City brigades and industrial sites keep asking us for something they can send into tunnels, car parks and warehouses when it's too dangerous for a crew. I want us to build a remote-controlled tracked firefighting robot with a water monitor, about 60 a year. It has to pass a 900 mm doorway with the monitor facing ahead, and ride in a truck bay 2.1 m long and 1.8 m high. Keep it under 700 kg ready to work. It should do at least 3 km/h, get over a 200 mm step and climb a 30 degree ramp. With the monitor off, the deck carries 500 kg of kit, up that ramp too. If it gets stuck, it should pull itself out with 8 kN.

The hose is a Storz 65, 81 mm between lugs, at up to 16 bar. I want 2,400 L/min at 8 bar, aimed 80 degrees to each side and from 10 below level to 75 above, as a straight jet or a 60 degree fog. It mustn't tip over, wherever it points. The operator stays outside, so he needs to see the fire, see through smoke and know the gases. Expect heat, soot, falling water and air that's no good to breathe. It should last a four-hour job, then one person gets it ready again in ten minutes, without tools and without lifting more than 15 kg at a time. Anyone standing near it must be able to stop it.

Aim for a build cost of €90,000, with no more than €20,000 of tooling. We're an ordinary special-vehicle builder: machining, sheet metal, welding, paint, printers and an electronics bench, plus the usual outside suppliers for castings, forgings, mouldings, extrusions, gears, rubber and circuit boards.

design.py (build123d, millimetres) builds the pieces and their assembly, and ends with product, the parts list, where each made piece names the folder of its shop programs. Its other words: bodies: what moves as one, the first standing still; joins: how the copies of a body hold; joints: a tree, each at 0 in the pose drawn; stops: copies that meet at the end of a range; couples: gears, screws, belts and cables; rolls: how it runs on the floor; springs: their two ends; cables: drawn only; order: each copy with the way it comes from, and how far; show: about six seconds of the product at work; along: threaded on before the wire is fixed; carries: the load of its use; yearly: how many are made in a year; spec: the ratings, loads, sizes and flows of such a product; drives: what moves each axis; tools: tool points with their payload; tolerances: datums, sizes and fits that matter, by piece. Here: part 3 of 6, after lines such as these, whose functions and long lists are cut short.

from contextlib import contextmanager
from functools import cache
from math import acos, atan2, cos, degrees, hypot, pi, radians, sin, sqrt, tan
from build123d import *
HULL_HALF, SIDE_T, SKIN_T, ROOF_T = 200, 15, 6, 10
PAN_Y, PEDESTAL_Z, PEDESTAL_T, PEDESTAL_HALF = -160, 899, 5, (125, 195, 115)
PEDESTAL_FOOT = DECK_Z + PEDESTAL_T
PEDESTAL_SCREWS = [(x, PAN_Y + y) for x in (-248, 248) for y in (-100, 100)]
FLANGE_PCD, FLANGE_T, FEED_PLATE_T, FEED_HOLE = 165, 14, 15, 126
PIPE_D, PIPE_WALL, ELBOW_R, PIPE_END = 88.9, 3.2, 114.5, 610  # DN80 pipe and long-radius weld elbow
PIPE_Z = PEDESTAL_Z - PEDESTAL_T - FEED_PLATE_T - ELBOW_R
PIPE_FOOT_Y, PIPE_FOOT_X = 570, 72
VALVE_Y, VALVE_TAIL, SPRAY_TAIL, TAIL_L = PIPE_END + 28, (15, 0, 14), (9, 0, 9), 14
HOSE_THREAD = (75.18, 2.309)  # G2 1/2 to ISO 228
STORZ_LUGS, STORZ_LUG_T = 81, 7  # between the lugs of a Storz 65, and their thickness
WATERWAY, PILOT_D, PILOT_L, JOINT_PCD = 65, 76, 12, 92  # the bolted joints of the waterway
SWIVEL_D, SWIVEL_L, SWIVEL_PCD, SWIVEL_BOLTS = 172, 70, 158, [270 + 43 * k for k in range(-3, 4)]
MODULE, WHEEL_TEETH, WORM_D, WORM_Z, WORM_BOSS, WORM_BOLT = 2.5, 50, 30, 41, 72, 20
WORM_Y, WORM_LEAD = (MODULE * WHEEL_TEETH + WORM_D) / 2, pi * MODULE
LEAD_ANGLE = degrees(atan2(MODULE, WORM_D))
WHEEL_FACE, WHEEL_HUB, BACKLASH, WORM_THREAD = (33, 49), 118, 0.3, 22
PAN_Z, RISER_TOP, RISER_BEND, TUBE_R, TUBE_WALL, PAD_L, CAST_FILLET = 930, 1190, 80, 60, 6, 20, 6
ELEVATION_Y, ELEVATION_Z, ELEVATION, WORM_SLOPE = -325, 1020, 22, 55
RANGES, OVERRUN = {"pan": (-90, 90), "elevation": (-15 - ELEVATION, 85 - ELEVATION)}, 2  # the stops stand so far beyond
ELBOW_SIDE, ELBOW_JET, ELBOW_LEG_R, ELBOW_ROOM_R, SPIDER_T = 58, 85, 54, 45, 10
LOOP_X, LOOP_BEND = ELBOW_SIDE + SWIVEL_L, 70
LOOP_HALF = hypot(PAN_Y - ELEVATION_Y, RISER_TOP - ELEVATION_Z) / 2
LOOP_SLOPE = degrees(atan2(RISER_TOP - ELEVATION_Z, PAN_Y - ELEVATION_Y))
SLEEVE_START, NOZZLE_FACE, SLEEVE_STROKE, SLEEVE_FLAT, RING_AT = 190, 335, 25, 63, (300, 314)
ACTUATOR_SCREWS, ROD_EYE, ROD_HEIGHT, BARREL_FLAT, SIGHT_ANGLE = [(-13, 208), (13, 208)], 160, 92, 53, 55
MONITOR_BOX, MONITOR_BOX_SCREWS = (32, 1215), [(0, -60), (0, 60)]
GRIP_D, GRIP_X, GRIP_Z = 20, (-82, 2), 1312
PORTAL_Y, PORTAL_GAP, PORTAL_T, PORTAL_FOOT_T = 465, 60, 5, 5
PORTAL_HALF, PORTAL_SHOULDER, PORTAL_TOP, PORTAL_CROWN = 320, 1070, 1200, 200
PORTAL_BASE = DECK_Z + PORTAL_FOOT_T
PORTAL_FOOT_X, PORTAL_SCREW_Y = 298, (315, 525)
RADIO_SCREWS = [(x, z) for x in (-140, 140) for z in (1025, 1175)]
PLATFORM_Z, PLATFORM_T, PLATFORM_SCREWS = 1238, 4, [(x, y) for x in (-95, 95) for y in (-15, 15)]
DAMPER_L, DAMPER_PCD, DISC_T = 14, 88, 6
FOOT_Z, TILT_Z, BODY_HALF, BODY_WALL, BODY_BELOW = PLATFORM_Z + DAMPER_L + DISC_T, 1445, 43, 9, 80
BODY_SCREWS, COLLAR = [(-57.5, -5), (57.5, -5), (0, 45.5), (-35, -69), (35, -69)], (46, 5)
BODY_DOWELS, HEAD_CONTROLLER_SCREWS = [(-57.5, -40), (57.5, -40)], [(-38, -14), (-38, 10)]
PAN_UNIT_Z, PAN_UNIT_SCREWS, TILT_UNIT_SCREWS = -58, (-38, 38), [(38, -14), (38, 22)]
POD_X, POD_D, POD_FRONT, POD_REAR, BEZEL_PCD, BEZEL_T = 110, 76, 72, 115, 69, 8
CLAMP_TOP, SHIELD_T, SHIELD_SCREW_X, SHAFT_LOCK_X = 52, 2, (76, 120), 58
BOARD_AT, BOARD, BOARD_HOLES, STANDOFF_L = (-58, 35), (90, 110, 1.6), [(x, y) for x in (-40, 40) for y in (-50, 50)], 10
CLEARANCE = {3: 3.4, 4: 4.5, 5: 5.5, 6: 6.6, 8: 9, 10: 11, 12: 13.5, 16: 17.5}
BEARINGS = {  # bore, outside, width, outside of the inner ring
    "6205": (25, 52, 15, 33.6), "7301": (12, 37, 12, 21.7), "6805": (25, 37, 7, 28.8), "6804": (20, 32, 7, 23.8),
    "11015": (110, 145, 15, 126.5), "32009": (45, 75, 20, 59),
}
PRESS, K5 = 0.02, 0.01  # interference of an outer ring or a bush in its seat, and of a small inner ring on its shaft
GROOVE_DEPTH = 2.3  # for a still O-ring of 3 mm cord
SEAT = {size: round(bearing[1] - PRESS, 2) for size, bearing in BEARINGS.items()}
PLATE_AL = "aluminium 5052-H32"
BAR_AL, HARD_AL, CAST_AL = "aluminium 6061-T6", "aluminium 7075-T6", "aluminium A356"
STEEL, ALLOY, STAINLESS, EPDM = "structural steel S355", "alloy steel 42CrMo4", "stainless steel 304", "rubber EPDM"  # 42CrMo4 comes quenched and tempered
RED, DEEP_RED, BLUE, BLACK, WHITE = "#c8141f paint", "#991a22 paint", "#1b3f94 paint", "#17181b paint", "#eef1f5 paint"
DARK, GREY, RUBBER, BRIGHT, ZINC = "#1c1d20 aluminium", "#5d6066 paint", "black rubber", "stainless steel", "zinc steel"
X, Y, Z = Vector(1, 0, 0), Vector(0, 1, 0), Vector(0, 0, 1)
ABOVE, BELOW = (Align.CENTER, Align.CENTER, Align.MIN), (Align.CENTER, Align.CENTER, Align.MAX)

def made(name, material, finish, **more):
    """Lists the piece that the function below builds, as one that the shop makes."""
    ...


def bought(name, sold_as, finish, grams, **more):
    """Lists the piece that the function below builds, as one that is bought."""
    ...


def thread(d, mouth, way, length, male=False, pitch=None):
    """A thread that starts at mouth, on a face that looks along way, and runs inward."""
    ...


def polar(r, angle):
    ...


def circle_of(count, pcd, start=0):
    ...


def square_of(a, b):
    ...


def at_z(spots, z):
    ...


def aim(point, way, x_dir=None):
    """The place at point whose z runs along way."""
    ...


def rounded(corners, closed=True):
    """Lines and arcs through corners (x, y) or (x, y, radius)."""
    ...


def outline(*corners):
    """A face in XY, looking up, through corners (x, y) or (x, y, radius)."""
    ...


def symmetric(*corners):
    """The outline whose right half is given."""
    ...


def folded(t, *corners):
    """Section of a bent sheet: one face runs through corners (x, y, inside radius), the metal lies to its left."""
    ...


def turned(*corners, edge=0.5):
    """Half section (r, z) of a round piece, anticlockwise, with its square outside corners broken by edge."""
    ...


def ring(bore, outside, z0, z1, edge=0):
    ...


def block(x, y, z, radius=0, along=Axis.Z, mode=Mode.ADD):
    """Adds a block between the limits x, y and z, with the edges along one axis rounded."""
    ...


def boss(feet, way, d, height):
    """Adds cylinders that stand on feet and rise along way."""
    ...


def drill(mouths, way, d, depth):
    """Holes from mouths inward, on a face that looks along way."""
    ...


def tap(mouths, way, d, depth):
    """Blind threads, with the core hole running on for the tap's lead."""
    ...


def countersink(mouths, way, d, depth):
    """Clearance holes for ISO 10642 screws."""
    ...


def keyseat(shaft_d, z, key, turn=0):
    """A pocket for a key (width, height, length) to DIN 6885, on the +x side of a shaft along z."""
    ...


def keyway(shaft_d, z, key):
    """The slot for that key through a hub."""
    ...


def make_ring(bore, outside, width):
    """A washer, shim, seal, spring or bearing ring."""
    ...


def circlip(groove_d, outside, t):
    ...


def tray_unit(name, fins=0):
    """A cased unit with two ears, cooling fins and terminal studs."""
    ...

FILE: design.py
@bought("Converter", "DC/DC converter 60 V to 24 V 700 W, four two-pole outputs with electronic fuses", "aluminium", 650)
def make_converter():
    return tray_unit("Converter", 6)


@bought("Stop relay", "safety relay 24 V, two force-guided contacts of 16 A, coil fed from its input through the stop loop", "#d9b21c plastic", 160)
def make_stop_relay():
    return tray_unit("Stop relay")


@bought("Contactor", "sealed contactor 80 V 400 A, coil 24 V", "black plastic", 520)
def make_contactor():
    return tray_unit("Contactor")


@bought("Minus bar", "insulated busbar 400 A with three studs", "black plastic", 180)
def make_minus_bar():
    return tray_unit("Minus bar")


@bought("Converter fuse", "self-resetting fuse 80 V 15 A", "black plastic", 60)
def make_converter_fuse():
    return tray_unit("Converter fuse")


@bought("Winch fuse", "self-resetting fuse 80 V 50 A", "black plastic", 60)
def make_winch_fuse():
    return tray_unit("Winch fuse")


@bought("Computer", "fanless computer 24 V 15 W with video encoder, Ethernet switch and inclinometer", "black paint", 620)
def make_computer():
    return tray_unit("Computer", 7)


@made("Control board", "FR4", "green plastic")
def make_control_board():
    with BuildPart() as board:
        block((-BOARD[0] / 2, BOARD[0] / 2), (-BOARD[1] / 2, BOARD[1] / 2), (0, BOARD[2]))
        drill(at_z(BOARD_HOLES, BOARD[2]), Z, 3.2, BOARD[2])
    return board.part


@bought("Board spacer", "hexagon spacer M3x10, male and female, brass", "brass", 2, threads=[thread(3, (0, 0, 0), Z, 5, male=True), thread(3, (0, 0, STANDOFF_L), Z, 7)])
def make_board_spacer():
    with BuildPart() as spacer:
        with BuildSketch():
            RegularPolygon(2.75, 6, major_radius=False)
        extrude(amount=STANDOFF_L)
        boss([(0, 0, 0)], -Z, 3, 5)
        drill([(0, 0, STANDOFF_L)], Z, 3, 8)
    return spacer.part


# ================================================================ pedestal and feed pipe; y = 0 lies on the pan axis
def pedestal_leg(s):
    """The outer face of the leg on side s: the origin is the middle of its foot, y runs up it and z out of it."""
    up = Vector(s * (PEDESTAL_HALF[0] - PEDESTAL_HALF[1]), 0, PEDESTAL_Z - LEG_START).normalized()
    return Plane(aim((s * PEDESTAL_HALF[1], 0, LEG_START), (Y * s).cross(up), Y * s))


LEG_START = PEDESTAL_FOOT + 1.8  # the square-cut edge stands on its inner corner
GUSSET_Y, HANDLE_UP = (-55, 55), 128


@made("Pedestal", STEEL, BLACK)
def make_pedestal():
    top, foot, half = PEDESTAL_HALF
    with BuildPart() as pedestal:
        extrude(Plane.XZ * folded(PEDESTAL_T, (foot, LEG_START), (top, PEDESTAL_Z, 10), (-top, PEDESTAL_Z, 10), (-foot, LEG_START)), half, both=True)
        drill([(0, 0, PEDESTAL_Z)], Z, FEED_HOLE, PEDESTAL_T)
        drill(at_z(circle_of(8, FLANGE_PCD, 22.5), PEDESTAL_Z), Z, CLEARANCE[12], PEDESTAL_T)
        for s in (-1, 1):
            with BuildSketch(pedestal_leg(s)):
                with Locations(*[(s * y, 132) for y in (-52, 0, 52)]):
                    SlotOverall(78, 22, rotation=s * 130)
                add(symmetric((38, 22, 6), (12, 82, 6)))
            extrude(amount=-PEDESTAL_T, mode=Mode.SUBTRACT)
    return pedestal.part


@made("Pedestal base", STEEL, BLACK)
def make_pedestal_base():
    with BuildPart() as base:
        with BuildSketch():
            add(symmetric((230, -135, 10), (280, -122, 15), (280, 122, 15), (230, 135, 10)))
            for s, k in square_of(1, 1):
                add(outline((s * 15, k * 14, 6), (s * 75, k * 14, 6), (s * 15, k * 95, 6)), mode=Mode.SUBTRACT)
                add(outline((s * 105, k * 14, 6), (s * 165, k * 14, 6), (s * 95, k * 108, 6), (s * 35, k * 108, 6)), mode=Mode.SUBTRACT)
                add(outline((s * 168, k * 50, 5), (s * 168, k * 108, 5), (s * 125, k * 108, 5)), mode=Mode.SUBTRACT)
        extrude(amount=PEDESTAL_T)
        drill([(x, y - PAN_Y, PEDESTAL_T) for x, y in PEDESTAL_SCREWS], Z, CLEARANCE[8], PEDESTAL_T)
    return base.part


@made("Pedestal gusset", STEEL, BLACK)
def make_pedestal_gusset():
    low, high = (pedestal_leg(1).from_local_coords((0, up, 0)) for up in (6, 96))
    with BuildPart() as gusset:
        extrude(outline((low.X + 6, PEDESTAL_FOOT), (262, PEDESTAL_FOOT), (262, PEDESTAL_FOOT + 10), (high.X + 10, high.Z + 4), (high.X, high.Z), (low.X, low.Z)), PEDESTAL_T / 2, both=True)
    return gusset.part


@made("Pedestal handle", STEEL, BLACK)
def make_pedestal_handle():
    half = PEDESTAL_HALF[2] - 8
    with BuildPart() as handle:
        extrude(Plane.XZ * folded(4, (half, 0), (half, 52, 8), (-half, 52, 8), (-half, 0)), 14, both=True)
    return handle.part


@made("Feed plate", STAINLESS, BRIGHT)
def make_feed_plate():
    with BuildPart() as plate:
        block((-108, 108), (-112, 112), (0, FEED_PLATE_T), 10)
        drill([(0, 0, FEED_PLATE_T)], Z, PIPE_D - 2 * PIPE_WALL, FEED_PLATE_T)
        drill(at_z(circle_of(8, FLANGE_PCD, 22.5), FEED_PLATE_T), Z, CLEARANCE[12], FEED_PLATE_T)
    return plate.part


@made("Flange gasket", EPDM, RUBBER)
def make_flange_gasket():
    with BuildPart() as gasket:  # lies in the pedestal's hole and is squeezed to its thickness
        revolve(ring(PIPE_D - 4, FEED_HOLE, 0, PEDESTAL_T + 1), Axis.Z)
    return gasket.part

@bought("Feed elbow", "weld elbow 90 degrees, 88.9 x 3.2, EN 10253", BRIGHT, 1220, material=STAINLESS)
def make_feed_elbow():
    with BuildPart() as elbow:
        with BuildSketch():
            Circle(PIPE_D / 2)
            Circle(PIPE_D / 2 - PIPE_WALL, mode=Mode.SUBTRACT)
        revolve(axis=Axis((0, ELBOW_R, 0), X), revolution_arc=90)
    return elbow.part


@made("Feed pipe", STAINLESS, BRIGHT)
def make_feed_pipe():
    with BuildPart() as pipe:
        revolve(ring(PIPE_D - 2 * PIPE_WALL, PIPE_D, PAN_Y + ELBOW_R, PIPE_END), Axis.Z)
    return pipe.part


@made("Hose nipple", STAINLESS, BRIGHT, threads=[thread(HOSE_THREAD[0], (0, 0, 50), Z, 22, male=True, pitch=HOSE_THREAD[1])])
def make_hose_nipple():
    r = HOSE_THREAD[0] / 2
    with BuildPart() as nipple:  # G2 1/2 to ISO 228
        revolve(turned((PIPE_D / 2 - PIPE_WALL, 0), (PIPE_D / 2, 0), (PIPE_D / 2, 23), (r - 1.7, 23), (r - 1.7, 28), (r, 28), (r, 48.3), (r - 1.7, 50),
                       (WATERWAY / 2 - 2, 50), (WATERWAY / 2 - 2, 22), edge=0), Axis.Z)
    return nipple.part


# The jet pushes back with 212 N a bar. The controller throttles the inlet valve so that its moment about the track stays under 0.7 of
# the weight's: 8 bar within 45 degrees of straight ahead, 5.5 bar abeam, and less on a cross slope. Without power or orders it shuts.
INLET_VALVE = "ball valve DN65, 16 bar, with spring-return actuator, motor 24 V 40 W, CAN and outlet pressure sensor, IP67"
BALL_Z, BALL_R, BALL_BORE, VALVE_L, STEM_TOP = 68, 50, 60, 118, 100


@bought("Inlet valve", INLET_VALVE, "aluminium", 4200,
        threads=[thread(HOSE_THREAD[0], (0, 0, 0), -Z, 22, pitch=HOSE_THREAD[1]), thread(HOSE_THREAD[0], (0, 0, VALVE_L + 22), Z, 22, male=True, pitch=HOSE_THREAD[1])])
def make_inlet_valve():
    """z runs toward the hose, and the actuator stands at +x; both ends are G2 1/2 to ISO 228."""
    r = HOSE_THREAD[0] / 2
    with BuildPart() as case:
        revolve(turned((r, 0), (46, 0), (46, 22), (57, 36), (57, 100), (46, VALVE_L - 4), (r - 1.7, VALVE_L - 4), (r - 1.7, VALVE_L), (r, VALVE_L),
                       (r, VALVE_L + 22), (BALL_BORE / 2, VALVE_L + 22), (BALL_BORE / 2, 22), (r, 22), edge=1), Axis.Z)
        boss([Z * BALL_Z], X, 44, 66)
        block((66, 130), (-40, 40), (8, 108), 10, Axis.X)
        add(Pos(0, 0, BALL_Z) * Solid.make_sphere(BALL_R + 0.05), mode=Mode.SUBTRACT)
        drill([(STEM_TOP + 0.5, 0, BALL_Z)], X, 16.1, STEM_TOP)
    return case.part


@bought("Inlet valve ball", INLET_VALVE, BRIGHT, 900)
def make_inlet_valve_ball():
    with BuildPart() as ball:
        with Locations(Z * BALL_Z):
            Sphere(BALL_R, rotation=(0, 0, 90))
        boss([Z * BALL_Z], X, 16, STEM_TOP)
        drill([Z * VALVE_L], Z, BALL_BORE, VALVE_L)
    return ball.part


@bought("Hose coupling", "Storz coupling DN65 with inside thread G2 1/2", "aluminium", 620, threads=[thread(HOSE_THREAD[0], (0, 0, 0), -Z, 22, pitch=HOSE_THREAD[1])])
def make_hose_coupling():
    r = HOSE_THREAD[0] / 2
    with BuildPart() as coupling:
        revolve(turned((r, 0), (46, 0), (46, 26), (57, 32), (57, 58), (46, 58), (46, 50), (WATERWAY / 2, 50), (WATERWAY / 2, 22), (r, 22), edge=1), Axis.Z)
        with PolarLocations(47, 6):
            with Locations((0, 0, 4)):
                Box(10, 8, 28, align=ABOVE)
        with PolarLocations((STORZ_LUGS + STORZ_LUG_T) / 2, 2):
            with Locations((0, 0, 50)):
                Box(STORZ_LUG_T, 22, 22, align=ABOVE)
    return coupling.part


@made("Pipe foot", STAINLESS, BRIGHT)
def make_pipe_foot():
    with BuildPart() as foot:
        block((-PIPE_FOOT_X - 20, PIPE_FOOT_X + 20), (-25, 25), (0, 10), 10)
        drill([(s * PIPE_FOOT_X, 0, 10) for s in (-1, 1)], Z, CLEARANCE[8], 10)
        drill([(s * PIPE_FOOT_X, 0, 10) for s in (-1, 1)], Z, 24, 10 - PEDESTAL_T)
    return foot.part


TEE_AT, TEE_R, TEE_FLAT, TEE_BRANCH, TEE_L = VALVE_L - 4, 46, 43, 40, 67  # it seats on the inlet valve's shoulder
TEE_SOCKET, TEE_SPIGOT = (4, 22, 28), 22  # the inside thread's start and end, and its relief's end; the outside thread's length
BRANCH = Vector(0, VALVE_Y + TEE_AT + TEE_BRANCH, PIPE_Z + TEE_FLAT)


def tee_section(thread_r):
    r, bore, relief, (start, end, floor), tip = HOSE_THREAD[0] / 2, WATERWAY / 2 - 2, PILOT_D / 2, TEE_SOCKET, TEE_L + TEE_SPIGOT
    body = (TEE_R - 0.5, 0), (TEE_R, 0.5), (TEE_R, TEE_L - 5.5), (TEE_R - 0.5, TEE_L - 5)
    return turned((relief, 0), *body, (r - 1.7, TEE_L - 5), (r - 1.7, TEE_L), (r, TEE_L), (r, tip - 1.7), (r - 1.7, tip),
                  (bore, tip), (bore, floor), (relief, floor), (relief, end), (thread_r, end), (thread_r, start - 2 + relief - thread_r), (relief, start - 2), edge=0)


@made("Inlet tee", STAINLESS, BRIGHT,
      threads=[thread(HOSE_THREAD[0], Z * TEE_SOCKET[0], -Z, TEE_SOCKET[1] - TEE_SOCKET[0], pitch=HOSE_THREAD[1]),
               thread(HOSE_THREAD[0], Z * (TEE_L + TEE_SPIGOT), Z, TEE_SPIGOT, male=True, pitch=HOSE_THREAD[1])])
def make_inlet_tee():
    """It feeds the tracks' cooling from the hose's side of the inlet valve, whether that is open or shut. Both ends are G2 1/2 to ISO 228."""
    with BuildPart() as tee:  # on thread sealant
        revolve(tee_section(HOSE_THREAD[0] / 2), Axis.Z)
        block((TEE_FLAT, TEE_R), (-TEE_R, TEE_R), (TEE_BRANCH - 26, TEE_L), mode=Mode.SUBTRACT)
        drill([(TEE_FLAT, 0, TEE_BRANCH)], X, 16, 20)
    return tee.part


def hose_tail(root, way):
    """A barb for hose of 6 mm bore, with its passage."""
    revolve(aim(root, way) * turned((0, -3), (3, -3), (3, TAIL_L - 5), (3.6, TAIL_L - 5), (2.8, TAIL_L), (0, TAIL_L), edge=0), Axis(root, way))
    drill([Vector(root) + way * TAIL_L], way, 4, TAIL_L + 10)


@bought("Cooling valve", "solenoid valve 24 V 8 W, DN10, inlet M16, two hose tails 6", "nickel", 380, threads=[thread(16, (0, 0, 0), Z, 13, male=True)])
def make_cooling_valve():
    with BuildPart() as valve:
        boss([(0, 0, 0)], -Z, 16, 13)
        block((-15, 15), (-20, 20), (0, 28), 4)
        boss([(0, 0, 28)], Z, 28, 34)
        for s in (-1, 1):
            hose_tail((s * VALVE_TAIL[0], *VALVE_TAIL[1:]), X * s)
        block((-8, 8), (-6, 6), (10, 18), mode=Mode.SUBTRACT)
        drill([Z * -13], -Z, 10, 25)
    return valve.part


# ================================================================ swivel, for pan and for elevation; z runs from the socket into the housing
COVER_Z, RACE_Z, RACE_SHOULDERS, CEILING, SWIVEL_SEAL_Z = (1, 14), (6, 21), (122, 136), 50, 63
RACE_NIP = 0.2  # cover and spindle stop so far short of housing and wheel, so that the screws clamp the bearing's rings
LAND_D, LAND_O_RING, WEEP, SEAL_OUTSIDE, FACE_O_RING = 75, 54, (-25, 59), 95, 106
FACE_GROOVE = (FACE_O_RING - 1.6, FACE_O_RING + 6)
JOINT_SCREWS, WHEEL_SEAT, COVER_SEAT = circle_of(8, JOINT_PCD, 22.5), 43, 7
STOP_PIN, STOP_PIN_AT, STOP_TOP = (8, 70), (JOINT_PCD / 2, 0), 56
CLOCK = {"pan": 90, "elevation": 90 + 23 * 360 / WHEEL_TEETH}  # where each spindle's stop pin stands in its housing
WORM_KEY, WORM_BEARING, WORM_TAIL, WORM_NOSE, WORM_KEY_AT, KNOB_AT = (4, 4, 14), 55, 92, 102, -82, 84
WORM_FLANGE, WORM_WALL = 26, WORM_Y + 28
WORM_SHIM_T = 0.5  # under the cap's nose; picked to measure, it sets the play of the worm's bearings


def seal_groove(r, z, floor):
    """Corners of the groove for an O-ring of 3 mm cord, in a half section that runs up an outside of radius r."""
    return [(r, z - 2), (floor, z - 2), (floor, z + 2), (r, z + 2)]


def pilot(mouth):
    """Half section of the outside of a pilot, from its end up to its socket's mouth."""
    r = PILOT_D / 2 - 0.04
    return [(r, mouth - PILOT_L), *seal_groove(r, mouth - PILOT_L / 2, PILOT_D / 2 - GROOVE_DEPTH), (r, mouth)]


def socket(frame, depth, pinned=True):
    """The bore for a pilot, with a lead-in for its O-ring, and the joint's threads; z looks out of the face."""
    r, way = PILOT_D / 2, Plane(frame).z_dir
    revolve(frame * turned((0, 0), (r + 1, 0), (r, -1), (r, -depth), (0, -depth), edge=0), Axis(frame.position, way), mode=Mode.SUBTRACT)
    tap([(frame * Pos(*p)).position for p in JOINT_SCREWS], way, 6, 14)
    if pinned:
        drill([(frame * Pos(*STOP_PIN_AT)).position], way, STOP_PIN[0], STOP_PIN[1] - STOP_TOP + 2)


def swivel_bolts(z):
    return [(*polar(SWIVEL_PCD / 2, angle), z) for angle in SWIVEL_BOLTS]


@made("Base flange", BAR_AL, BLUE)
def make_base_flange():
    low, neck = PEDESTAL_Z - PAN_Z, RACE_SHOULDERS[0] / 2
    with BuildPart() as flange:
        revolve(turned((WATERWAY / 2, low), (100, low), (100, low + FLANGE_T), (neck, low + FLANGE_T), (neck, 0), (WATERWAY / 2, 0), edge=1), Axis.Z)
        socket(Rot(0, 0, CLOCK["pan"]), PILOT_L + 0.5)
        drill(at_z(circle_of(8, FLANGE_PCD, 22.5), low + FLANGE_T), Z, CLEARANCE[12], FLANGE_T)
        drill(swivel_bolts(low + FLANGE_T), Z, 12, FLANGE_T)  # the swivel's screws go in through these
    return flange.part


@made("Swivel spindle", STAINLESS, BRIGHT)
def make_swivel_spindle():
    shoulder, seat, step, land = RACE_SHOULDERS[0] / 2, (BEARINGS["11015"][0] + K5) / 2, PILOT_D / 2 - 0.04, LAND_D / 2
    top = RACE_Z[1] - RACE_NIP
    with BuildPart() as spindle:  # the seal's land runs on past its lip, and ends in a lead-in
        revolve(turned((WATERWAY / 2, -PILOT_L), *pilot(0), (shoulder, 0), (shoulder, RACE_Z[0]), (seat, RACE_Z[0]), (seat, top), (step, top),
                       (step, WORM_Z), (land, WORM_Z + 2), *seal_groove(land, LAND_O_RING, land - 2.4), (land, SWIVEL_L + 2), (land - 1, SWIVEL_L + 5),
                       (WATERWAY / 2, SWIVEL_L + 5)), Axis.Z)
        drill(at_z(JOINT_SCREWS, top), Z, CLEARANCE[6], top)
        drill(at_z([STOP_PIN_AT], top), Z, STOP_PIN[0], top)
    return spindle.part


def throat(z):
    """How far the wheel's teeth move outward at height z, as they wrap round the worm."""
    r = WORM_D / 2 + MODULE
    return r - sqrt(r ** 2 - (z - WORM_Z) ** 2)


def involute(r, shift):
    """Half the angle, in degrees, that a tooth of the worm wheel spans at radius r."""
    pitch_r, angle = MODULE * WHEEL_TEETH / 2, radians(20)
    here = acos(pitch_r * cos(angle) / r)
    return degrees(((WORM_LEAD - BACKLASH) / 4 + shift * tan(angle)) / pitch_r + tan(angle) - angle - tan(here) + here)


def wheel_teeth(z):
    """The section through the teeth at height z."""
    pitch_r, shift, step = MODULE * WHEEL_TEETH / 2, throat(z), 360 / WHEEL_TEETH
    radii, twist = [pitch_r + shift + k * MODULE for k in (-1.25, 0, 1)], degrees((z - WORM_Z) * tan(radians(LEAD_ANGLE)) / pitch_r)
    with BuildSketch(Plane.XY.offset(z)) as teeth:
        with BuildLine():
            for k in range(WHEEL_TEETH):
                rising, falling = ([polar(r, k * step + twist + s * involute(r, shift)) for r in radii] for s in (-1, 1))
                ThreePointArc(*rising)
                Line(rising[2], falling[2])
                ThreePointArc(*reversed(falling))
                Line(falling[0], polar(radii[0], (k + 1) * step + twist - involute(radii[0], shift)))
        make_face()
    return teeth.sketch


@bought("Worm wheel", "stock worm wheel, module 2.5, 50 teeth, throated, CuSn12, with finished bores", "bronze", 1680, material="phosphor bronze")
def make_worm_wheel():
    low, top = WHEEL_FACE
    with BuildPart() as wheel:  # the worm bears along lines in its throat, which the shop's hob can't cut
        loft([wheel_teeth(z) for z in (low, WORM_Z, top)])
        boss([Z * low], -Z, WHEEL_HUB, low - RACE_Z[1])
        drill([Z * top], Z, PILOT_D, top)
        drill(at_z(JOINT_SCREWS, top), Z, CLEARANCE[6], top)
        drill(at_z(JOINT_SCREWS, top), Z, 11, top - WHEEL_SEAT)
        drill(at_z([STOP_PIN_AT], top), Z, STOP_PIN[0], top)
    return wheel.part


WORM_ROOT = WORM_D / 2 - 1.25 * MODULE
WORM_GAP = WORM_LEAD / 2 - 2.5 * MODULE * tan(radians(20))  # the width of the thread's groove at its root


def worm_blank(stock=0):
    r, tip, run_out = (12 + K5) / 2 + stock, WORM_D / 2 + MODULE, WORM_THREAD + 8.5
    return turned((0, -WORM_TAIL), (r, -WORM_TAIL), (r, -WORM_BEARING), (9, -WORM_BEARING), (9, -run_out), (tip, -WORM_THREAD), (tip, WORM_THREAD),
                  (9, run_out), (9, WORM_BEARING), (r, WORM_BEARING), (r, WORM_NOSE), (0, WORM_NOSE))


@made("Worm", "steel C45", "nickel")
def make_worm():
    """Single start, right-handed, along z; the motor is at -z and the wheel at -x."""
    depth = 2.25 * MODULE + 0.5
    flare = WORM_GAP / 2 + depth * tan(radians(20))
    groove = Plane.XZ * outline((WORM_ROOT, -WORM_GAP / 2), (WORM_ROOT + depth, -flare), (WORM_ROOT + depth, flare), (WORM_ROOT, WORM_GAP / 2))
    turn = Solid.sweep(groove, Wire([Edge.make_helix(WORM_LEAD, WORM_LEAD, WORM_D / 2)]), is_frenet=True)
    with BuildPart() as worm:
        revolve(worm_blank(), Axis.Z)
        for k in range(-4, 5):
            add(Pos(0, 0, (k - 0.5) * WORM_LEAD) * turn, mode=Mode.SUBTRACT)
        keyseat(12, WORM_KEY_AT, WORM_KEY)
        block((5, 7), (-6, 6), (KNOB_AT + 2, WORM_NOSE), mode=Mode.SUBTRACT)
    return worm.part


def worm_bolts(x):
    return [(x, WORM_Y + y, WORM_Z + z) for y, z in square_of(WORM_BOLT, WORM_BOLT)]


def stop_track(name):
    """The arc in which the stop pin of that swivel runs; the housing has both."""
    ends = CLOCK[name] + RANGES[name][0] - OVERRUN, CLOCK[name] + RANGES[name][1] + OVERRUN
    return Edge.make_circle(JOINT_PCD / 2, Plane.XY, ends[0] + 0.6, ends[1] - 0.6)


@made("Swivel housing", BAR_AL, DEEP_RED)
def make_swivel_housing():
    with BuildPart() as housing:
        with BuildSketch(Plane.XY.offset(COVER_Z[1])) as plan:
            Circle(SWIVEL_D / 2)
            add(symmetric((WORM_BOSS, 0), (WORM_BOSS, WORM_WALL, 2)))
            fillet(plan.vertices().filter_by(lambda v: abs(abs(v.X) - WORM_BOSS) < 0.01 and v.Y < WORM_Y), 9)
        extrude(amount=SWIVEL_L - COVER_Z[1])
        drill([Z * COVER_Z[1]], -Z, SEAT["11015"], RACE_Z[1] - COVER_Z[1])
        drill([Z * COVER_Z[1]], -Z, RACE_SHOULDERS[1], CEILING - COVER_Z[1])
        r = LAND_D / 2 + 0.2  # the narrow gap backs the seal
        revolve(turned((0, CEILING), (r + 1, CEILING), (r, CEILING + 1), (r, SWIVEL_L), (0, SWIVEL_L), edge=0), Axis.Z, mode=Mode.SUBTRACT)
        drill([Z * SWIVEL_L], Z, SEAL_OUTSIDE, SWIVEL_L - SWIVEL_SEAL_Z)
        with BuildSketch(Plane.XY.offset(CEILING)):
            for name in RANGES:
                SlotArc(stop_track(name), STOP_PIN[0] + 1)
        extrude(amount=STOP_TOP + 0.5 - CEILING, mode=Mode.SUBTRACT)
        revolve(ring(*FACE_GROOVE, SWIVEL_L - GROOVE_DEPTH, SWIVEL_L), Axis.Z, mode=Mode.SUBTRACT)
        drill([(WORM_BOSS, WORM_Y, WORM_Z)], X, SEAT["7301"], 2 * WORM_BOSS)
        drill(swivel_bolts(SWIVEL_L), Z, CLEARANCE[6], SWIVEL_L)
        for s in (-1, 1):
            tap(worm_bolts(s * WORM_BOSS), X * s, 4, 9)
        drill([(0, WORM_WALL, WORM_Z)], Y, 6, 12)
        drill([(*polar(SWIVEL_D / 2, WEEP[0]), WEEP[1])], Vector(polar(1, WEEP[0])), 5, 52)  # what passes the seal runs out here, and not into the grease
    return housing.part


@made("Swivel cover", BAR_AL, DEEP_RED)
def make_swivel_cover():
    lip, seat, top = RACE_SHOULDERS[1] / 2, BEARINGS["11015"][1] / 2 + 0.02, COVER_Z[1] - RACE_NIP
    with BuildPart() as cover:
        revolve(turned((lip, COVER_Z[0]), (SWIVEL_D / 2, COVER_Z[0]), (SWIVEL_D / 2, top), (seat, top), (seat, RACE_Z[0]), (lip, RACE_Z[0])), Axis.Z)
        drill(swivel_bolts(top), Z, CLEARANCE[6], top)
        drill(swivel_bolts(COVER_Z[0]), -Z, 11, COVER_SEAT - COVER_Z[0])
    return cover.part


def worm_flange(shim=0):
    """The plate that closes one end of the worm's bore; its nose bears on the bearing's outer ring, or on a shim there."""
    block((-WORM_FLANGE, WORM_FLANGE), (-WORM_FLANGE, WORM_FLANGE), (0, 8), 4)
    boss([(0, 0, 0)], -Z, BEARINGS["7301"][1] - 0.1, WORM_BOSS - WORM_BEARING - BEARINGS["7301"][2] - shim)
    drill([Z * -3], Z, 30, 5)
    drill(at_z(square_of(WORM_BOLT, WORM_BOLT), 8), Z, CLEARANCE[4], 8)


@made("Worm cap", BAR_AL, DEEP_RED)
def make_worm_cap():
    with BuildPart() as cap:
        worm_flange(WORM_SHIM_T)
        drill([Z * 8], Z, 14, 20)
        drill([Z * 8], Z, 22, 7)
    return cap.part


@bought("Override knob", "star knob DIN 6336, 63 mm, aluminium, bore 12 with thread for set screw M5", DEEP_RED, 85, threads=[thread(5, (13, 0, 8), X, 7)])
def make_override_knob():
    with BuildPart() as knob:
        revolve(ring(0, 26, 0, 18, 1), Axis.Z)
        with BuildSketch(Plane.XY.offset(17)) as star:
            Circle(31.5)
            with PolarLocations(35, 7):
                Circle(10, mode=Mode.SUBTRACT)
            fillet(star.vertices(), 3)
        extrude(amount=12)
        drill([(0, 0, 0)], -Z, 12.1, WORM_NOSE - KNOB_AT)
        drill([(13, 0, 8)], X, 5, 8)
    return knob.part


def gearmotor_case():
    """z runs away from the worm's boss."""
    with BuildPart() as case:
        worm_flange()
        revolve(turned((0, 8), (21, 8), (21, 48), (20, 50), (20, 98), (16, 100), (16, 112), (0, 112), edge=0), Axis.Z)
        drill([(0, 0, -5)], -Z, 20.1, 30)
    return case.part


def gearmotor_output():
    """In the worm's frame; it ends at the bearing's inner ring."""
    start, end = -WORM_BOSS - 24.9, -WORM_BEARING - BEARINGS["7301"][2]
    with BuildPart() as sleeve:
        revolve(turned((6.02, start), (10, start), (10, end - 3), (9, end - 3), (9, end), (6.02, end), edge=0), Axis.Z)
        keyway(12, (start, end), WORM_KEY)
    return sleeve.part


PAN_MOTOR, ELEVATION_MOTOR = (f"DC motor 24 V 90 W 3000 rpm with planetary gearhead {ratio}:1, multiturn absolute encoder and flange seal, IP67" for ratio in (15, 36))


@bought("Pan motor", PAN_MOTOR, "black paint", 720)
def make_pan_motor():
    return gearmotor_case()


@bought("Pan motor output", PAN_MOTOR, "steel", 40)
def make_pan_motor_output():
    return gearmotor_output()


@bought("Elevation motor", ELEVATION_MOTOR, "#b03a3c paint", 760)
def make_elevation_motor():
    return gearmotor_case()


@bought("Elevation motor output", ELEVATION_MOTOR, "steel", 40)
def make_elevation_motor_output():
    return gearmotor_output()


# ================================================================ cast waterway; each casting is parted in its own XY plane
RISER_H = RISER_TOP - PAN_Z - SWIVEL_L
PAD_BORE = 82


def riser_line():
    """The riser's centre line: it starts at the origin along y and ends along -x."""
    return rounded([(0, 0), (0, RISER_H, RISER_BEND), (-LOOP_X, RISER_H)], closed=False)


def loop_line():
    """The loop's centre line, three arcs: both ends lie on x = 0, and the swivel is at -y."""
    wide = 2 * LOOP_HALF - LOOP_BEND
    with BuildLine() as line:
        first = JernArc((0, -LOOP_HALF), X, LOOP_BEND, 60)
        second = JernArc(first @ 1, first % 1, wide, 60)
        JernArc(second @ 1, second % 1, LOOP_BEND, 60)
    return line.wire()


def tube(line, radius):
    return Solid.sweep(Face(Wire.make_circle(radius, Plane(pad_frame(line)))), line)


def pad_frame(line):
    """The face on which a swivel is bolted; z runs into the casting."""
    return aim(line @ 0, line % 0, Z)


def creases(part):
    """The edges where two curved faces meet at an angle."""
    curved = [face for face in part.faces() if face.geom_type != GeomType.PLANE]
    normals = [(edge, [face.normal_at(edge @ 0.5) for face in curved if edge in face.edges()]) for edge in part.edges()]
    return [edge for edge, both in normals if len(both) == 2 and both[0].get_angle(both[1]) > 5]


def waterway_outside(line):
    with BuildPart() as body:
        add(tube(line, TUBE_R))
        revolve(pad_frame(line) * turned((0, 0), (SWIVEL_D / 2, 0), (SWIVEL_D / 2, PAD_L, 4), (TUBE_R - 12, PAD_L + 22), (0, PAD_L + 22), edge=0), Axis(line @ 0, line % 0))
        fillet(creases(body.part), CAST_FILLET)
    return body.part


def waterway_inside(line):
    with BuildPart() as room:
        add(tube(line, TUBE_R - TUBE_WALL))
        throat = turned((PAD_BORE / 2, -1), (TUBE_R + 22, -1), (TUBE_R + 22, PAD_L + 19), (PAD_BORE / 2, 9, 8), edge=0)
        revolve(pad_frame(line) * throat, Axis(line @ 0, line % 0), mode=Mode.SUBTRACT)
        fillet(creases(room.part), 4)
    return room.part


RISER_FRAME = Pos(0, PAN_Y, PAN_Z + SWIVEL_L) * Plane.XZ.location
LOOP_FRAME = aim((-LOOP_X, (PAN_Y + ELEVATION_Y) / 2, (RISER_TOP + ELEVATION_Z) / 2), (-X).cross(Vector(0, *polar(1, LOOP_SLOPE))), -X)
PAN_FRAME = Pos(0, PAN_Y, PAN_Z)
ELEVATION_FRAME = aim((-ELBOW_SIDE, ELEVATION_Y, ELEVATION_Z), -X, -Vector(0, *polar(1, WORM_SLOPE)))
JET = Vector(0, *polar(1, 180 - ELEVATION))
NOZZLE_FRAME = aim((0, ELEVATION_Y, ELEVATION_Z), JET, X)
ELBOW_FRAME = aim((0, ELEVATION_Y, ELEVATION_Z), (-X).cross(JET), -X)


def waterway(line, frame, swivel):
    """A bent casting, tapped for the swivel's bolts."""
    with BuildPart() as casting:
        add(waterway_outside(line))
        add(waterway_inside(line), mode=Mode.SUBTRACT)
        tap([(frame.inverse() * swivel * Pos(p)).position for p in swivel_bolts(SWIVEL_L)], -(line % 0), 6, 14)
    return casting.part


@made("Riser", CAST_AL, DEEP_RED)
def make_riser():
    return waterway(riser_line(), RISER_FRAME, PAN_FRAME)


@made("Loop", CAST_AL, DEEP_RED)
def make_loop():
    return waterway(loop_line(), LOOP_FRAME, ELEVATION_FRAME)


def elbow_shape(ball_r, leg_r, side, jet):
    """A ball with one leg along x, to the swivel, and one along y, to the nozzle."""
    with BuildPart() as shape:
        Sphere(ball_r, rotation=(0, 0, 45))
        boss([(0, 0, 0)], X, 2 * leg_r, side)
        boss([(0, 0, 0)], Y, 2 * leg_r - 1, jet)
        fillet(creases(shape.part), 4)
    return shape.part


@made("Outlet elbow", CAST_AL, DEEP_RED)
def make_outlet_elbow():
    with BuildPart() as elbow:
        add(elbow_shape(ELBOW_LEG_R + 2, ELBOW_LEG_R, ELBOW_SIDE, ELBOW_JET))
        add(elbow_shape(ELBOW_ROOM_R, WATERWAY / 2, ELBOW_SIDE, ELBOW_JET), mode=Mode.SUBTRACT)
        socket(ELBOW_FRAME.inverse() * ELEVATION_FRAME * Rot(0, 0, CLOCK["elevation"]), PILOT_L + 0.5)
        socket(aim(Y * ELBOW_JET, Y, Z), PILOT_L + SPIDER_T, pinned=False)
    return elbow.part


@made("Monitor bracket", PLATE_AL, DEEP_RED)
def make_monitor_bracket():
    """Carries the monitor's driver and forms its handle; drawn in the robot's x and z."""
    with BuildPart() as bracket:
        with BuildSketch():
            add(outline((-30, 1060, 10), (30, 1060, 10), (72, 1135, 10), (72, 1285, 8), (8, 1285, 8),
                        (GRIP_X[1] - 4, GRIP_Z - GRIP_D / 2, 3), (GRIP_X[0] + 8, GRIP_Z - GRIP_D / 2, 3), (-58, 1235, 20), (-58, 1150, 20)))
            add(outline((-46, 1258, 6), (-8, 1258, 6), (-14, 1296, 6), (-58, 1296, 6)), mode=Mode.SUBTRACT)
        extrude(amount=SKIN_T)
        drill([(MONITOR_BOX[0] + x, MONITOR_BOX[1] + z, SKIN_T) for x, z in MONITOR_BOX_SCREWS], Z, 5, SKIN_T)
    return bracket.part


@made("Monitor grip", BAR_AL, DEEP_RED)
def make_monitor_grip():
    with BuildPart() as grip:
        revolve(ring(0, GRIP_D, *GRIP_X), Axis.Z)
    return grip.part


@bought("Monitor driver", "three-axis motor driver 24 V 3 x 8 A, CAN, in IP67 case", DEEP_RED, 650)
def make_monitor_driver():
    with BuildPart() as driver:
        block((-36, 36), (-52, 52), (0, 48), 8)
        block((-12, 12), (-68, 68), (0, 4), 5)
        drill(at_z(MONITOR_BOX_SCREWS, 4), Z, CLEARANCE[5], 4)
    return driver.part


# ================================================================ nozzle; z runs along the jet from the elevation axis
SPIDER_Z, NIPPLE_FLANGE, LOCK_Z, LOCK_D, NIPPLE_O_RING, NIPPLE_THREAD = ELBOW_JET - PILOT_L, 99, 105, 80, 116, (124, 142)
BARREL_START, BARREL_END, BARREL_LAND, SLEEVE_O_RING = 100, 300, 50, 280
SLEEVE_PLAY = 0.12  # a side; land and bore are hard-anodised, which takes 0.04 of it
BARREL_BORE, BAFFLE_START, BAFFLE_END, STEM_L = 60, 281, 315, 280


@made("Outlet nipple", BAR_AL, DARK, threads=[thread(HOSE_THREAD[0], Z * NIPPLE_THREAD[1], Z, NIPPLE_THREAD[1] - NIPPLE_THREAD[0], male=True, pitch=HOSE_THREAD[1])])
def make_outlet_nipple():
    r, lock, land, (start, end) = HOSE_THREAD[0] / 2, LOCK_D / 2 - 0.07, PILOT_D / 2 - 0.07, NIPPLE_THREAD
    with BuildPart() as nipple:  # G2 1/2 to ISO 228
        revolve(turned((BARREL_BORE / 2, SPIDER_Z), *pilot(ELBOW_JET), (ELBOW_LEG_R, ELBOW_JET), (ELBOW_LEG_R, NIPPLE_FLANGE), (lock, NIPPLE_FLANGE), (lock, LOCK_Z + 4),
                       (land, LOCK_Z + 4), *seal_groove(land, NIPPLE_O_RING, PILOT_D / 2 - GROOVE_DEPTH), (land, start - 4), (r - 1.7, start - 4), (r - 1.7, start),
                       (r, start), (r, end - 1.7), (r - 1.7, end), (BARREL_BORE / 2, end)), Axis.Z)
        drill(at_z(JOINT_SCREWS, NIPPLE_FLANGE), Z, CLEARANCE[6], NIPPLE_FLANGE - ELBOW_JET)
        drill(at_z(JOINT_SCREWS, NIPPLE_FLANGE), Z, 11, 6)
    return nipple.part


def barrel_section(thread_r):
    """The sleeve's O-ring is squeezed by an eighth."""
    land, step, relief, (start, end) = BARREL_LAND - SLEEVE_PLAY, LOCK_Z + 5, PILOT_D / 2, NIPPLE_THREAD
    return turned((LOCK_D / 2, BARREL_START), (ELBOW_LEG_R, BARREL_START), (57, 125), (57, SLEEVE_START), (land, SLEEVE_START),
                  *seal_groove(land, SLEEVE_O_RING, BARREL_LAND - 2.6), (land, BARREL_END), (42, BARREL_END), (BARREL_BORE / 2, BARREL_END - 30),
                  (BARREL_BORE / 2, end + 6), (relief, end + 6), (relief, end), (thread_r, end), (thread_r, start - 2 + relief - thread_r), (relief, start - 2),
                  (relief, step + 1), (relief + 1, step), (LOCK_D / 2, step))


@made("Nozzle barrel", BAR_AL, DARK, threads=[thread(HOSE_THREAD[0], Z * NIPPLE_THREAD[0], -Z, NIPPLE_THREAD[1] - NIPPLE_THREAD[0], pitch=HOSE_THREAD[1])])
def make_nozzle_barrel():
    with BuildPart() as barrel:  # it is screwed on until its flat looks up, and locked there by a set screw
        revolve(barrel_section(HOSE_THREAD[0] / 2), Axis.Z)
        drill([(0, -57, LOCK_Z)], -Y, 6, 18)
        block((-30, 30), (BARREL_FLAT, 60), (ROD_EYE - 13, ROD_EYE + 13), mode=Mode.SUBTRACT)
        tap([(0, BARREL_FLAT, ROD_EYE)], Y, 6, 12)
    return barrel.part


@made("Nozzle spider", STAINLESS, BRIGHT)
def make_nozzle_spider():
    with BuildPart() as spider:  # bears the 4.4 kN with which the water pulls on the baffle
        with BuildSketch() as section:
            Circle(PILOT_D / 2 - 0.1)
            Circle(WATERWAY / 2, mode=Mode.SUBTRACT)
            Circle(12)
            with PolarLocations(22, 4):
                Rectangle(26, 8)
            fillet(section.vertices().filter_by(lambda v: 11 < hypot(v.X, v.Y) < 33), 3.5)
        extrude(amount=SPIDER_T)
        drill([(0, 0, SPIDER_T)], Z, CLEARANCE[12], SPIDER_T)
    return spider.part


@made("Nozzle baffle", BAR_AL, DARK)
def make_nozzle_baffle():
    with BuildPart() as baffle:  # the ring gap of 1,050 mm2 passes 2,400 L/min at 8 bar
        revolve(turned((6, BAFFLE_START), (18, BAFFLE_START), (44, BAFFLE_END - 7), (44, BAFFLE_END), (6, BAFFLE_END), edge=0), Axis.Z)
    return baffle.part


@made("Nozzle sleeve", BAR_AL, DARK)
def make_nozzle_sleeve():
    with BuildPart() as sleeve:  # drawn back, its flare lets the fog open to 73 degrees; run out, its bore turns the water into a jet
        revolve(turned((BARREL_LAND, SLEEVE_START), (66, SLEEVE_START), (66, 282), (73, RING_AT[0] - 3), (73, RING_AT[1]), (76, RING_AT[1]), (76, NOZZLE_FACE),
                       (70, NOZZLE_FACE), (BARREL_LAND, BARREL_END + 8), edge=1), Axis.Z)
        for turn in (Rot(0, 0, 0), Rot(0, 0, SIGHT_ANGLE)):
            add(turn * Solid.make_box(60, 10, 275 - SLEEVE_START, Plane((-30, SLEEVE_FLAT, SLEEVE_START))), mode=Mode.SUBTRACT)
            tap([(turn * Pos(x, SLEEVE_FLAT, z)).position for x, z in ACTUATOR_SCREWS], (turn * Pos(Y)).position, 5, 8)
    return sleeve.part


@made("Nozzle ring", BAR_AL, "#e8e4dc paint")
def make_nozzle_ring():
    with BuildPart() as guard:
        revolve(ring(145.9, 154, *RING_AT, 1), Axis.Z)
    return guard.part


def sleeve_foot():
    """The foot with which a unit is screwed on one of the sleeve's flats."""
    block((-19, 19), (SLEEVE_FLAT, SLEEVE_FLAT + 5), (SLEEVE_START + 10, 272), 3, Axis.Y)
    drill([(x, SLEEVE_FLAT + 5, z) for x, z in ACTUATOR_SCREWS], Y, CLEARANCE[5], 5)


NOZZLE_ACTUATOR = "linear actuator 24 V 500 N, stroke 25, with end switches, IP67"


@bought("Nozzle actuator", NOZZLE_ACTUATOR, "#1d1f23 paint", 680)
def make_nozzle_actuator():
    with BuildPart() as case:
        block((-42, 42), (79, 163), (228, 295), 7, Axis.Y)
        block((-19, 19), (SLEEVE_FLAT, 79), (228, 272))
        sleeve_foot()
        drill([(0, ROD_HEIGHT, 228)], -Z, 10.1, 10)
        drill([(0, ROD_HEIGHT, 236)], -Z, 16.2, SLEEVE_STROKE + 7)
    return case.part


@bought("Nozzle actuator rod", NOZZLE_ACTUATOR, BRIGHT, 130)
def make_nozzle_actuator_rod():
    piston = 236 + SLEEVE_STROKE
    with BuildPart() as rod:
        block((-9, 9), (BARREL_FLAT, ROD_HEIGHT + 7), (ROD_EYE - 10, ROD_EYE + 10), 4, Axis.Y)
        boss([(0, ROD_HEIGHT, ROD_EYE)], Z, 10, piston - ROD_EYE)
        boss([(0, ROD_HEIGHT, piston)], Z, 16, 6)
        drill([(0, ROD_HEIGHT + 7, ROD_EYE)], Y, CLEARANCE[6], 60)
    return rod.part


@bought("Sight camera", "aiming camera 24 V 2 W, IP68", "#33373d paint", 140)
def make_sight_camera():
    with BuildPart() as camera:
        block((-19, 19), (SLEEVE_FLAT + 5, SLEEVE_FLAT + 42), (220, 268), 5)
        sleeve_foot()
        boss([(0, SLEEVE_FLAT + 26, 268)], Z, 20, 5)
    return camera.part

# ================================================================ portal
@made("Portal plate", PLATE_AL, BLACK)
def make_portal_plate():
    """Drawn in the robot's x and z."""
    with BuildPart() as plate:
        with BuildSketch():
            add(symmetric((265, 985, 14), (265, PORTAL_BASE), (PORTAL_HALF, PORTAL_BASE), (PORTAL_HALF, PORTAL_SHOULDER, 12), (PORTAL_CROWN, PORTAL_TOP, 12)))
            add(symmetric((275, 1043, 8), (275, 1072, 10), (250, 1072, 6), (185, 1150, 10)), mode=Mode.SUBTRACT)
            with Locations(*[(x, 999) for x in (-195, -65, 65, 195)]):
                SlotOverall(80, 7, mode=Mode.SUBTRACT)
        extrude(amount=PORTAL_T)
        drill(at_z(RADIO_SCREWS, PORTAL_T), Z, CLEARANCE[6], PORTAL_T)
        drill([(s * x, z, PORTAL_T) for s in (-1, 1) for x, z in ((290, 1020), (290, 960), (215, 1145), (60, 1175))], Z, 9, PORTAL_T)
    return plate.part


@made("Portal cap", PLATE_AL, BLACK)
def make_portal_cap():
    half = [(PORTAL_HALF, PORTAL_BASE), (PORTAL_HALF, PORTAL_SHOULDER, 7), (PORTAL_CROWN, PORTAL_TOP, 7)]
    with BuildPart() as cap:
        extrude(Plane.XZ * folded(PORTAL_T, *half, *[(-c[0], *c[1:]) for c in reversed(half)]), PORTAL_GAP / 2, both=True)
        drill(at_z(PLATFORM_SCREWS, PORTAL_TOP), Z, 5, PORTAL_T)
    return cap.part


@made("Portal foot", PLATE_AL, BLACK)
def make_portal_foot():
    with BuildPart() as foot:
        block((-46, 46), (PORTAL_SCREW_Y[0] - 25, PORTAL_SCREW_Y[1] + 20), (0, PORTAL_FOOT_T), 14)
        drill([(0, y, PORTAL_FOOT_T) for y in PORTAL_SCREW_Y], Z, CLEARANCE[8], PORTAL_FOOT_T)
    return foot.part


@made("Portal gusset", PLATE_AL, BLACK)
def make_portal_gusset():
    back = PORTAL_Y - PORTAL_GAP / 2 - PORTAL_T
    with BuildPart() as gusset:
        extrude(outline((back - 85, PORTAL_BASE), (back, PORTAL_BASE), (back, 880), (back - 14, 880), (back - 85, PORTAL_BASE + 14)), PORTAL_T / 2, both=True)
    return gusset.part


@bought("Radio", "mesh radio and video link 24 V 30 W in IP67 case", "#aeb4bd aluminium", 2400, threads=[thread(6, (x, 0, z), -Y, 10) for x, z in RADIO_SCREWS])
def make_radio():
    with BuildPart() as radio:
        block((-165, 165), (0, 62), (1012, PORTAL_TOP - 2), 10, Axis.Y)
        for x in range(-140, 141, 20):
            block((x - 3, x + 3), (62, 72), (1030, 1180))
        drill([(x, 0, z) for x, z in RADIO_SCREWS], -Y, 6, 12)
    return radio.part


@made("Camera platform", PLATE_AL, BLACK)
def make_camera_platform():
    low = PORTAL_TOP + PLATFORM_T
    half = [(112, low), (72, low, 5), (72, PLATFORM_Z, 5)]
    with BuildPart() as platform:
        extrude(Plane.XZ * folded(PLATFORM_T, *half, *[(-c[0], *c[1:]) for c in reversed(half)]), 45, both=True)
        drill(at_z(PLATFORM_SCREWS, low), Z, CLEARANCE[5], PLATFORM_T)
        drill(at_z(circle_of(4, DAMPER_PCD, 45), PLATFORM_Z), Z, CLEARANCE[6], PLATFORM_T)
    return platform.part


@made("Camera disc", PLATE_AL, BLACK)
def make_camera_disc():
    with BuildPart() as disc:
        revolve(ring(0, 112, 0, DISC_T), Axis.Z)
        drill(at_z(circle_of(4, DAMPER_PCD, 45), DISC_T), Z, CLEARANCE[6], DISC_T)
    return disc.part


# ================================================================ camera head; the origin lies where pan and tilt axes cross
HEAD_KEY, HEAD_SHAFT_D, TILT_UNIT_X, TILT_KEY_AT, TILT_PORT, CLAMP_X = (4, 4, 16), 20, (-34, -4), -19, 14, BODY_HALF + COLLAR[1] + 1
SHAFT_END, SHAFT_O_RING, NECK_SEAL_T, LUG_AT = POD_X - 30, POD_X - 33.5, 4, polar(31, 45)
TILT_LOOP = 30  # the pods' leads pass so far over and behind the tilt axis
FOOT_BASE, FOOT_PORT, CIRCLIP_Z = FOOT_Z - TILT_Z, Vector(-28, 0, -138), PAN_UNIT_Z + 26.1
FOOT_O_RING = 70  # shuts the foot's hollow against the disc
FOOT_GROOVE = (FOOT_O_RING - 0.8, FOOT_O_RING + 6.8)
HEAD_PAN, HEAD_TILT = (f"hollow-shaft worm actuator 24 V 3 N m with position sensor, {speed} deg/s" for speed in (40, 20))


def foot_section():
    neck, shoulder, seat, r, top = -BODY_BELOW - 2, NECK_SEAL_T - BODY_BELOW, (25 + K5) / 2, HEAD_SHAFT_D / 2, PAN_UNIT_Z + 30
    groove = [(r, CIRCLIP_Z), (r - 0.5, CIRCLIP_Z), (r - 0.5, CIRCLIP_Z + 1.3), (r, CIRCLIP_Z + 1.3)]  # DIN 471
    return turned((30, FOOT_BASE), (56, FOOT_BASE), (56, FOOT_BASE + 14), (30, FOOT_BASE + 44, 60), (26, neck), (14, neck), (14, shoulder), (seat, shoulder),
                  (seat, PAN_UNIT_Z - 4), (r, PAN_UNIT_Z - 4), *groove, (r, top), (5, top), (5, neck - 5.8), (11, neck - 8), (11, neck - 38),
                  (18, neck - 38), (18, FOOT_BASE + 40))


@made("Camera foot", BAR_AL, WHITE)
def make_camera_foot():
    with BuildPart() as foot:
        revolve(foot_section(), Axis.Z)
        revolve(ring(*FOOT_GROOVE, FOOT_BASE, FOOT_BASE + GROOVE_DEPTH), Axis.Z, mode=Mode.SUBTRACT)
        keyseat(HEAD_SHAFT_D, PAN_UNIT_Z + 14, HEAD_KEY)
        tap(at_z(circle_of(4, DAMPER_PCD, 45), FOOT_BASE), -Z, 6, 10)
        drill([FOOT_PORT], X, 20, 20)  # the connector's spot face
        drill([FOOT_PORT], -X, 12, 16)
    return foot.part


@bought("Circlip", "circlip DIN 471 20 x 1.2", "steel", 1.3)
def make_circlip():
    return circlip(HEAD_SHAFT_D - 1, HEAD_SHAFT_D + 5, 1.2)  # keeps the head on its foot


@bought("Head connector", "bulkhead connector M12, 8 poles, IP68, with plug", "nickel", 25, threads=[thread(12, (0, 0, 0), Z, 12, male=True)])
def make_head_connector():
    with BuildPart() as connector:
        revolve(turned((0, -12), (6, -12), (6, 0), (8, 0), (8, 23), (0, 23)), Axis.Z)
    return connector.part


@bought("Slip ring", "capsule slip ring 12 x 2 A with Ethernet, 22 mm", "black plastic", 30)
def make_slip_ring():
    with BuildPart() as capsule:
        revolve(ring(0, 21.9, 0, 28, 0.5), Axis.Z)
    return capsule.part


BODY_HALF_L, BODY_ABOVE, BODY_CROWN = 62, 50, 40


def body_outline():
    """The camera body seen from the side, in the robot's y and z."""
    return symmetric((BODY_HALF_L, -BODY_BELOW, 18), (BODY_HALF_L, BODY_ABOVE, BODY_CROWN))


@made("Camera body", BAR_AL, WHITE)
def make_camera_body():
    rim = BODY_HALF - BODY_WALL
    with BuildPart() as body:
        extrude(Plane.YZ.offset(-BODY_HALF) * body_outline(), BODY_HALF + rim)
        room = symmetric((BODY_HALF_L - BODY_WALL, PAN_UNIT_Z, 9), (BODY_HALF_L - BODY_WALL, BODY_ABOVE - BODY_WALL, BODY_CROWN - BODY_WALL))
        extrude(Plane.YZ * room, rim, both=True, mode=Mode.SUBTRACT)
        boss([X * -BODY_HALF], -X, *COLLAR)
        drill([X * -(BODY_HALF + COLLAR[1])], -X, SEAT["6804"], COLLAR[1] + BEARINGS["6804"][2])
        drill([X * -BODY_HALF], -X, 28, BODY_WALL)
        drill([Z * -BODY_BELOW], -Z, SEAT["6805"], NECK_SEAL_T + 2 * BEARINGS["6805"][2])
        drill([Z * -BODY_BELOW], -Z, 33, BODY_BELOW + PAN_UNIT_Z)
        tap([(rim, y, z) for y, z in BODY_SCREWS], X, 3, 9)
        drill([(rim, y, z) for y, z in BODY_DOWELS], X, 4, 9)
        countersink([(0, y, -BODY_BELOW) for y in PAN_UNIT_SCREWS], -Z, 4, BODY_BELOW + PAN_UNIT_Z)
        countersink([(-BODY_HALF, y, z) for y, z in TILT_UNIT_SCREWS + HEAD_CONTROLLER_SCREWS], -X, 4, BODY_WALL)
    return body.part


@made("Camera cover", BAR_AL, WHITE)
def make_camera_cover():
    with BuildPart() as cover:
        extrude(body_outline(), BODY_WALL)
        boss([Z * BODY_WALL], Z, *COLLAR)
        drill([Z * (BODY_WALL + COLLAR[1])], Z, SEAT["6804"], COLLAR[1] + BEARINGS["6804"][2])
        drill([Z * BODY_WALL], Z, 28, BODY_WALL)
        countersink(at_z(BODY_SCREWS, BODY_WALL), Z, 3, BODY_WALL)
        drill(at_z(BODY_DOWELS, BODY_WALL), Z, 4, BODY_WALL)
    return cover.part


@bought("Head pan unit", HEAD_PAN, "black paint", 260, threads=[thread(4, (0, y, PAN_UNIT_Z), -Z, 10) for y in PAN_UNIT_SCREWS])
def make_head_pan_unit():
    with BuildPart() as case:
        block((-28, 28), (-43, 43), (PAN_UNIT_Z, PAN_UNIT_Z + 27), 8)
        drill([Z * PAN_UNIT_Z], -Z, 30.1, 27)
        drill([(0, y, PAN_UNIT_Z) for y in PAN_UNIT_SCREWS], -Z, 4, 11)
    return case.part


def head_output():
    with BuildPart() as sleeve:
        revolve(ring(HEAD_SHAFT_D + 0.04, 30, -12, 12), Axis.Z)
        keyway(HEAD_SHAFT_D, (-12, 12), HEAD_KEY)
    return sleeve.part


@bought("Head pan output", HEAD_PAN, "steel", 60)
def make_head_pan_output():
    return head_output()


@bought("Head tilt unit", HEAD_TILT, "black paint", 250, threads=[thread(4, (TILT_UNIT_X[0], y, z), -X, 10) for y, z in TILT_UNIT_SCREWS])
def make_head_tilt_unit():
    with BuildPart() as case:
        block(TILT_UNIT_X, (-24, 45), (-24, 29), 8, Axis.X)
        drill([X * TILT_UNIT_X[0]], -X, 30.1, 30)
        drill([(TILT_UNIT_X[0], y, z) for y, z in TILT_UNIT_SCREWS], -X, 4, 11)
    return case.part


@bought("Head tilt output", HEAD_TILT, "steel", 60)
def make_head_tilt_output():
    return head_output()


@bought("Head controller", "pan-tilt controller 24 V with two motor drivers, sensor inputs and Ethernet switch", "black paint", 70,
        threads=[thread(4, (TILT_UNIT_X[0], y, z), -X, 10) for y, z in HEAD_CONTROLLER_SCREWS])
def make_head_controller():
    with BuildPart() as case:
        block((TILT_UNIT_X[0], 26), (-48, -28), (-26, 20), 3, Axis.X)
        drill([(TILT_UNIT_X[0], y, z) for y, z in HEAD_CONTROLLER_SCREWS], -X, 4, 11)
    return case.part


@made("Tilt shaft", STAINLESS, BRIGHT)
def make_tilt_shaft():
    """Along z; hollow for the pods' cables."""
    r = HEAD_SHAFT_D / 2
    with BuildPart() as shaft:
        groove = [(r - 0.01, SHAFT_O_RING - 1.4), (8.4, SHAFT_O_RING - 1.4), (8.4, SHAFT_O_RING + 1.4), (r - 0.01, SHAFT_O_RING + 1.4)]
        half = [(r + K5 / 2, BODY_HALF), (r - 0.01, BODY_HALF + 1), *groove, (r - 0.01, SHAFT_END), (5.5, SHAFT_END)]
        revolve(turned(*[(x, -z) for x, z in reversed(half)], *half, edge=0.3), Axis.Z)
        keyseat(HEAD_SHAFT_D, TILT_KEY_AT, HEAD_KEY)
        drill([(-r - 0.1, 0, TILT_PORT)], -X, 10.5, 8)
        drill([(-HEAD_SHAFT_D / 2, 0, s * SHAFT_LOCK_X) for s in (-1, 1)], -X, 5.1, 1.5)
    return shaft.part


@made("Pod clamp", BAR_AL, WHITE)
def make_pod_clamp():
    """Drawn in the robot's x and z; it is open under the shield, so that the pod goes on from the side."""
    with BuildPart() as clamp:
        with BuildSketch():
            add(outline((CLAMP_X, -19), (66, -19, 7), (84, -46, 20), (POD_X + 17, -46, 3), (POD_X + 17, CLAMP_TOP, 3), (64, CLAMP_TOP, 4), (64, 19, 7), (CLAMP_X, 19)))
            SlotCenterPoint((POD_X + 20, 0), (POD_X, 0), POD_D + 0.3, mode=Mode.SUBTRACT)
        extrude(amount=15, both=True)
        drill([X * CLAMP_X], -X, HEAD_SHAFT_D, 32)
        drill([(SHAFT_LOCK_X, -19, 0)], -Y, 5, 12)
        drill([(POD_X, -46, 0)], -Y, 5, 46 + CLAMP_TOP)
        tap([(x, CLAMP_TOP, 0) for x in SHIELD_SCREW_X], Y, 4, 9)
    return clamp.part


@made("Pod", BAR_AL, WHITE)
def make_pod():
    """z points along the view; the tilt shaft comes in at -x."""
    r = POD_D / 2
    with BuildPart() as pod:
        revolve(turned((0, -POD_REAR), (r - 14, -POD_REAR), (r, 35 - POD_REAR), (r, POD_FRONT), (31, POD_FRONT), (31, POD_FRONT - 4), (29.5, POD_FRONT - 4),
                       (29.5, -50), (0, -50)), Axis.Z)
        drill([X * -r], -X, HEAD_SHAFT_D, 14)
        for way in (Y, -Y):
            drill([way * r], way, 5.1, 2)
        drill(at_z([LUG_AT], POD_FRONT), Z, 5, 4)  # clocks the camera
        tap(at_z(circle_of(4, BEZEL_PCD), POD_FRONT), Z, 3, 8)
    return pod.part


WINDOW_T = 2


def bezel(window):
    with BuildPart() as front:
        revolve(turned((26.1, 0), (40, 0), (40, BEZEL_T - 1.5), (38.5, BEZEL_T), (window / 2 + 2, BEZEL_T), (window / 2, BEZEL_T - 2), (window / 2, 3), (26.1, 3)), Axis.Z)
        drill(at_z(circle_of(4, BEZEL_PCD), BEZEL_T), Z, CLEARANCE[3], BEZEL_T)
        drill(at_z(circle_of(4, BEZEL_PCD), BEZEL_T), Z, 6.5, 2)
    return front.part


@made("Zoom bezel", BAR_AL, WHITE)
def make_zoom_bezel():
    return bezel(42)


@made("Thermal bezel", BAR_AL, WHITE)
def make_thermal_bezel():
    return bezel(27)


@bought("Zoom window", "coated glass window 52 x 2", "#0c0e14 glass", 16, material="glass")
def make_zoom_window():
    return make_ring(0, 52, WINDOW_T)


@bought("Thermal window", "germanium window 52 x 2", "#17141c glass", 34, material="glass")
def make_thermal_window():
    return make_ring(0, 52, WINDOW_T)


def camera_module(length):
    with BuildPart() as module:
        revolve(turned((0, -length), (20, -length), (20, -4), (30.95, -4), (30.95, 0), (14, 0), (14, -2), (0, -2)), Axis.Z)
        boss(at_z([LUG_AT], 0), -Z, 4.8, 4)
    return module.part


@bought("Zoom camera", "zoom camera module 30x, 24 V 5 W", "black plastic", 260)
def make_zoom_camera():
    return camera_module(105)


@bought("Thermal camera", "thermal camera module 640 x 512, 24 V 3 W", "black plastic", 140)
def make_thermal_camera():
    return camera_module(90)
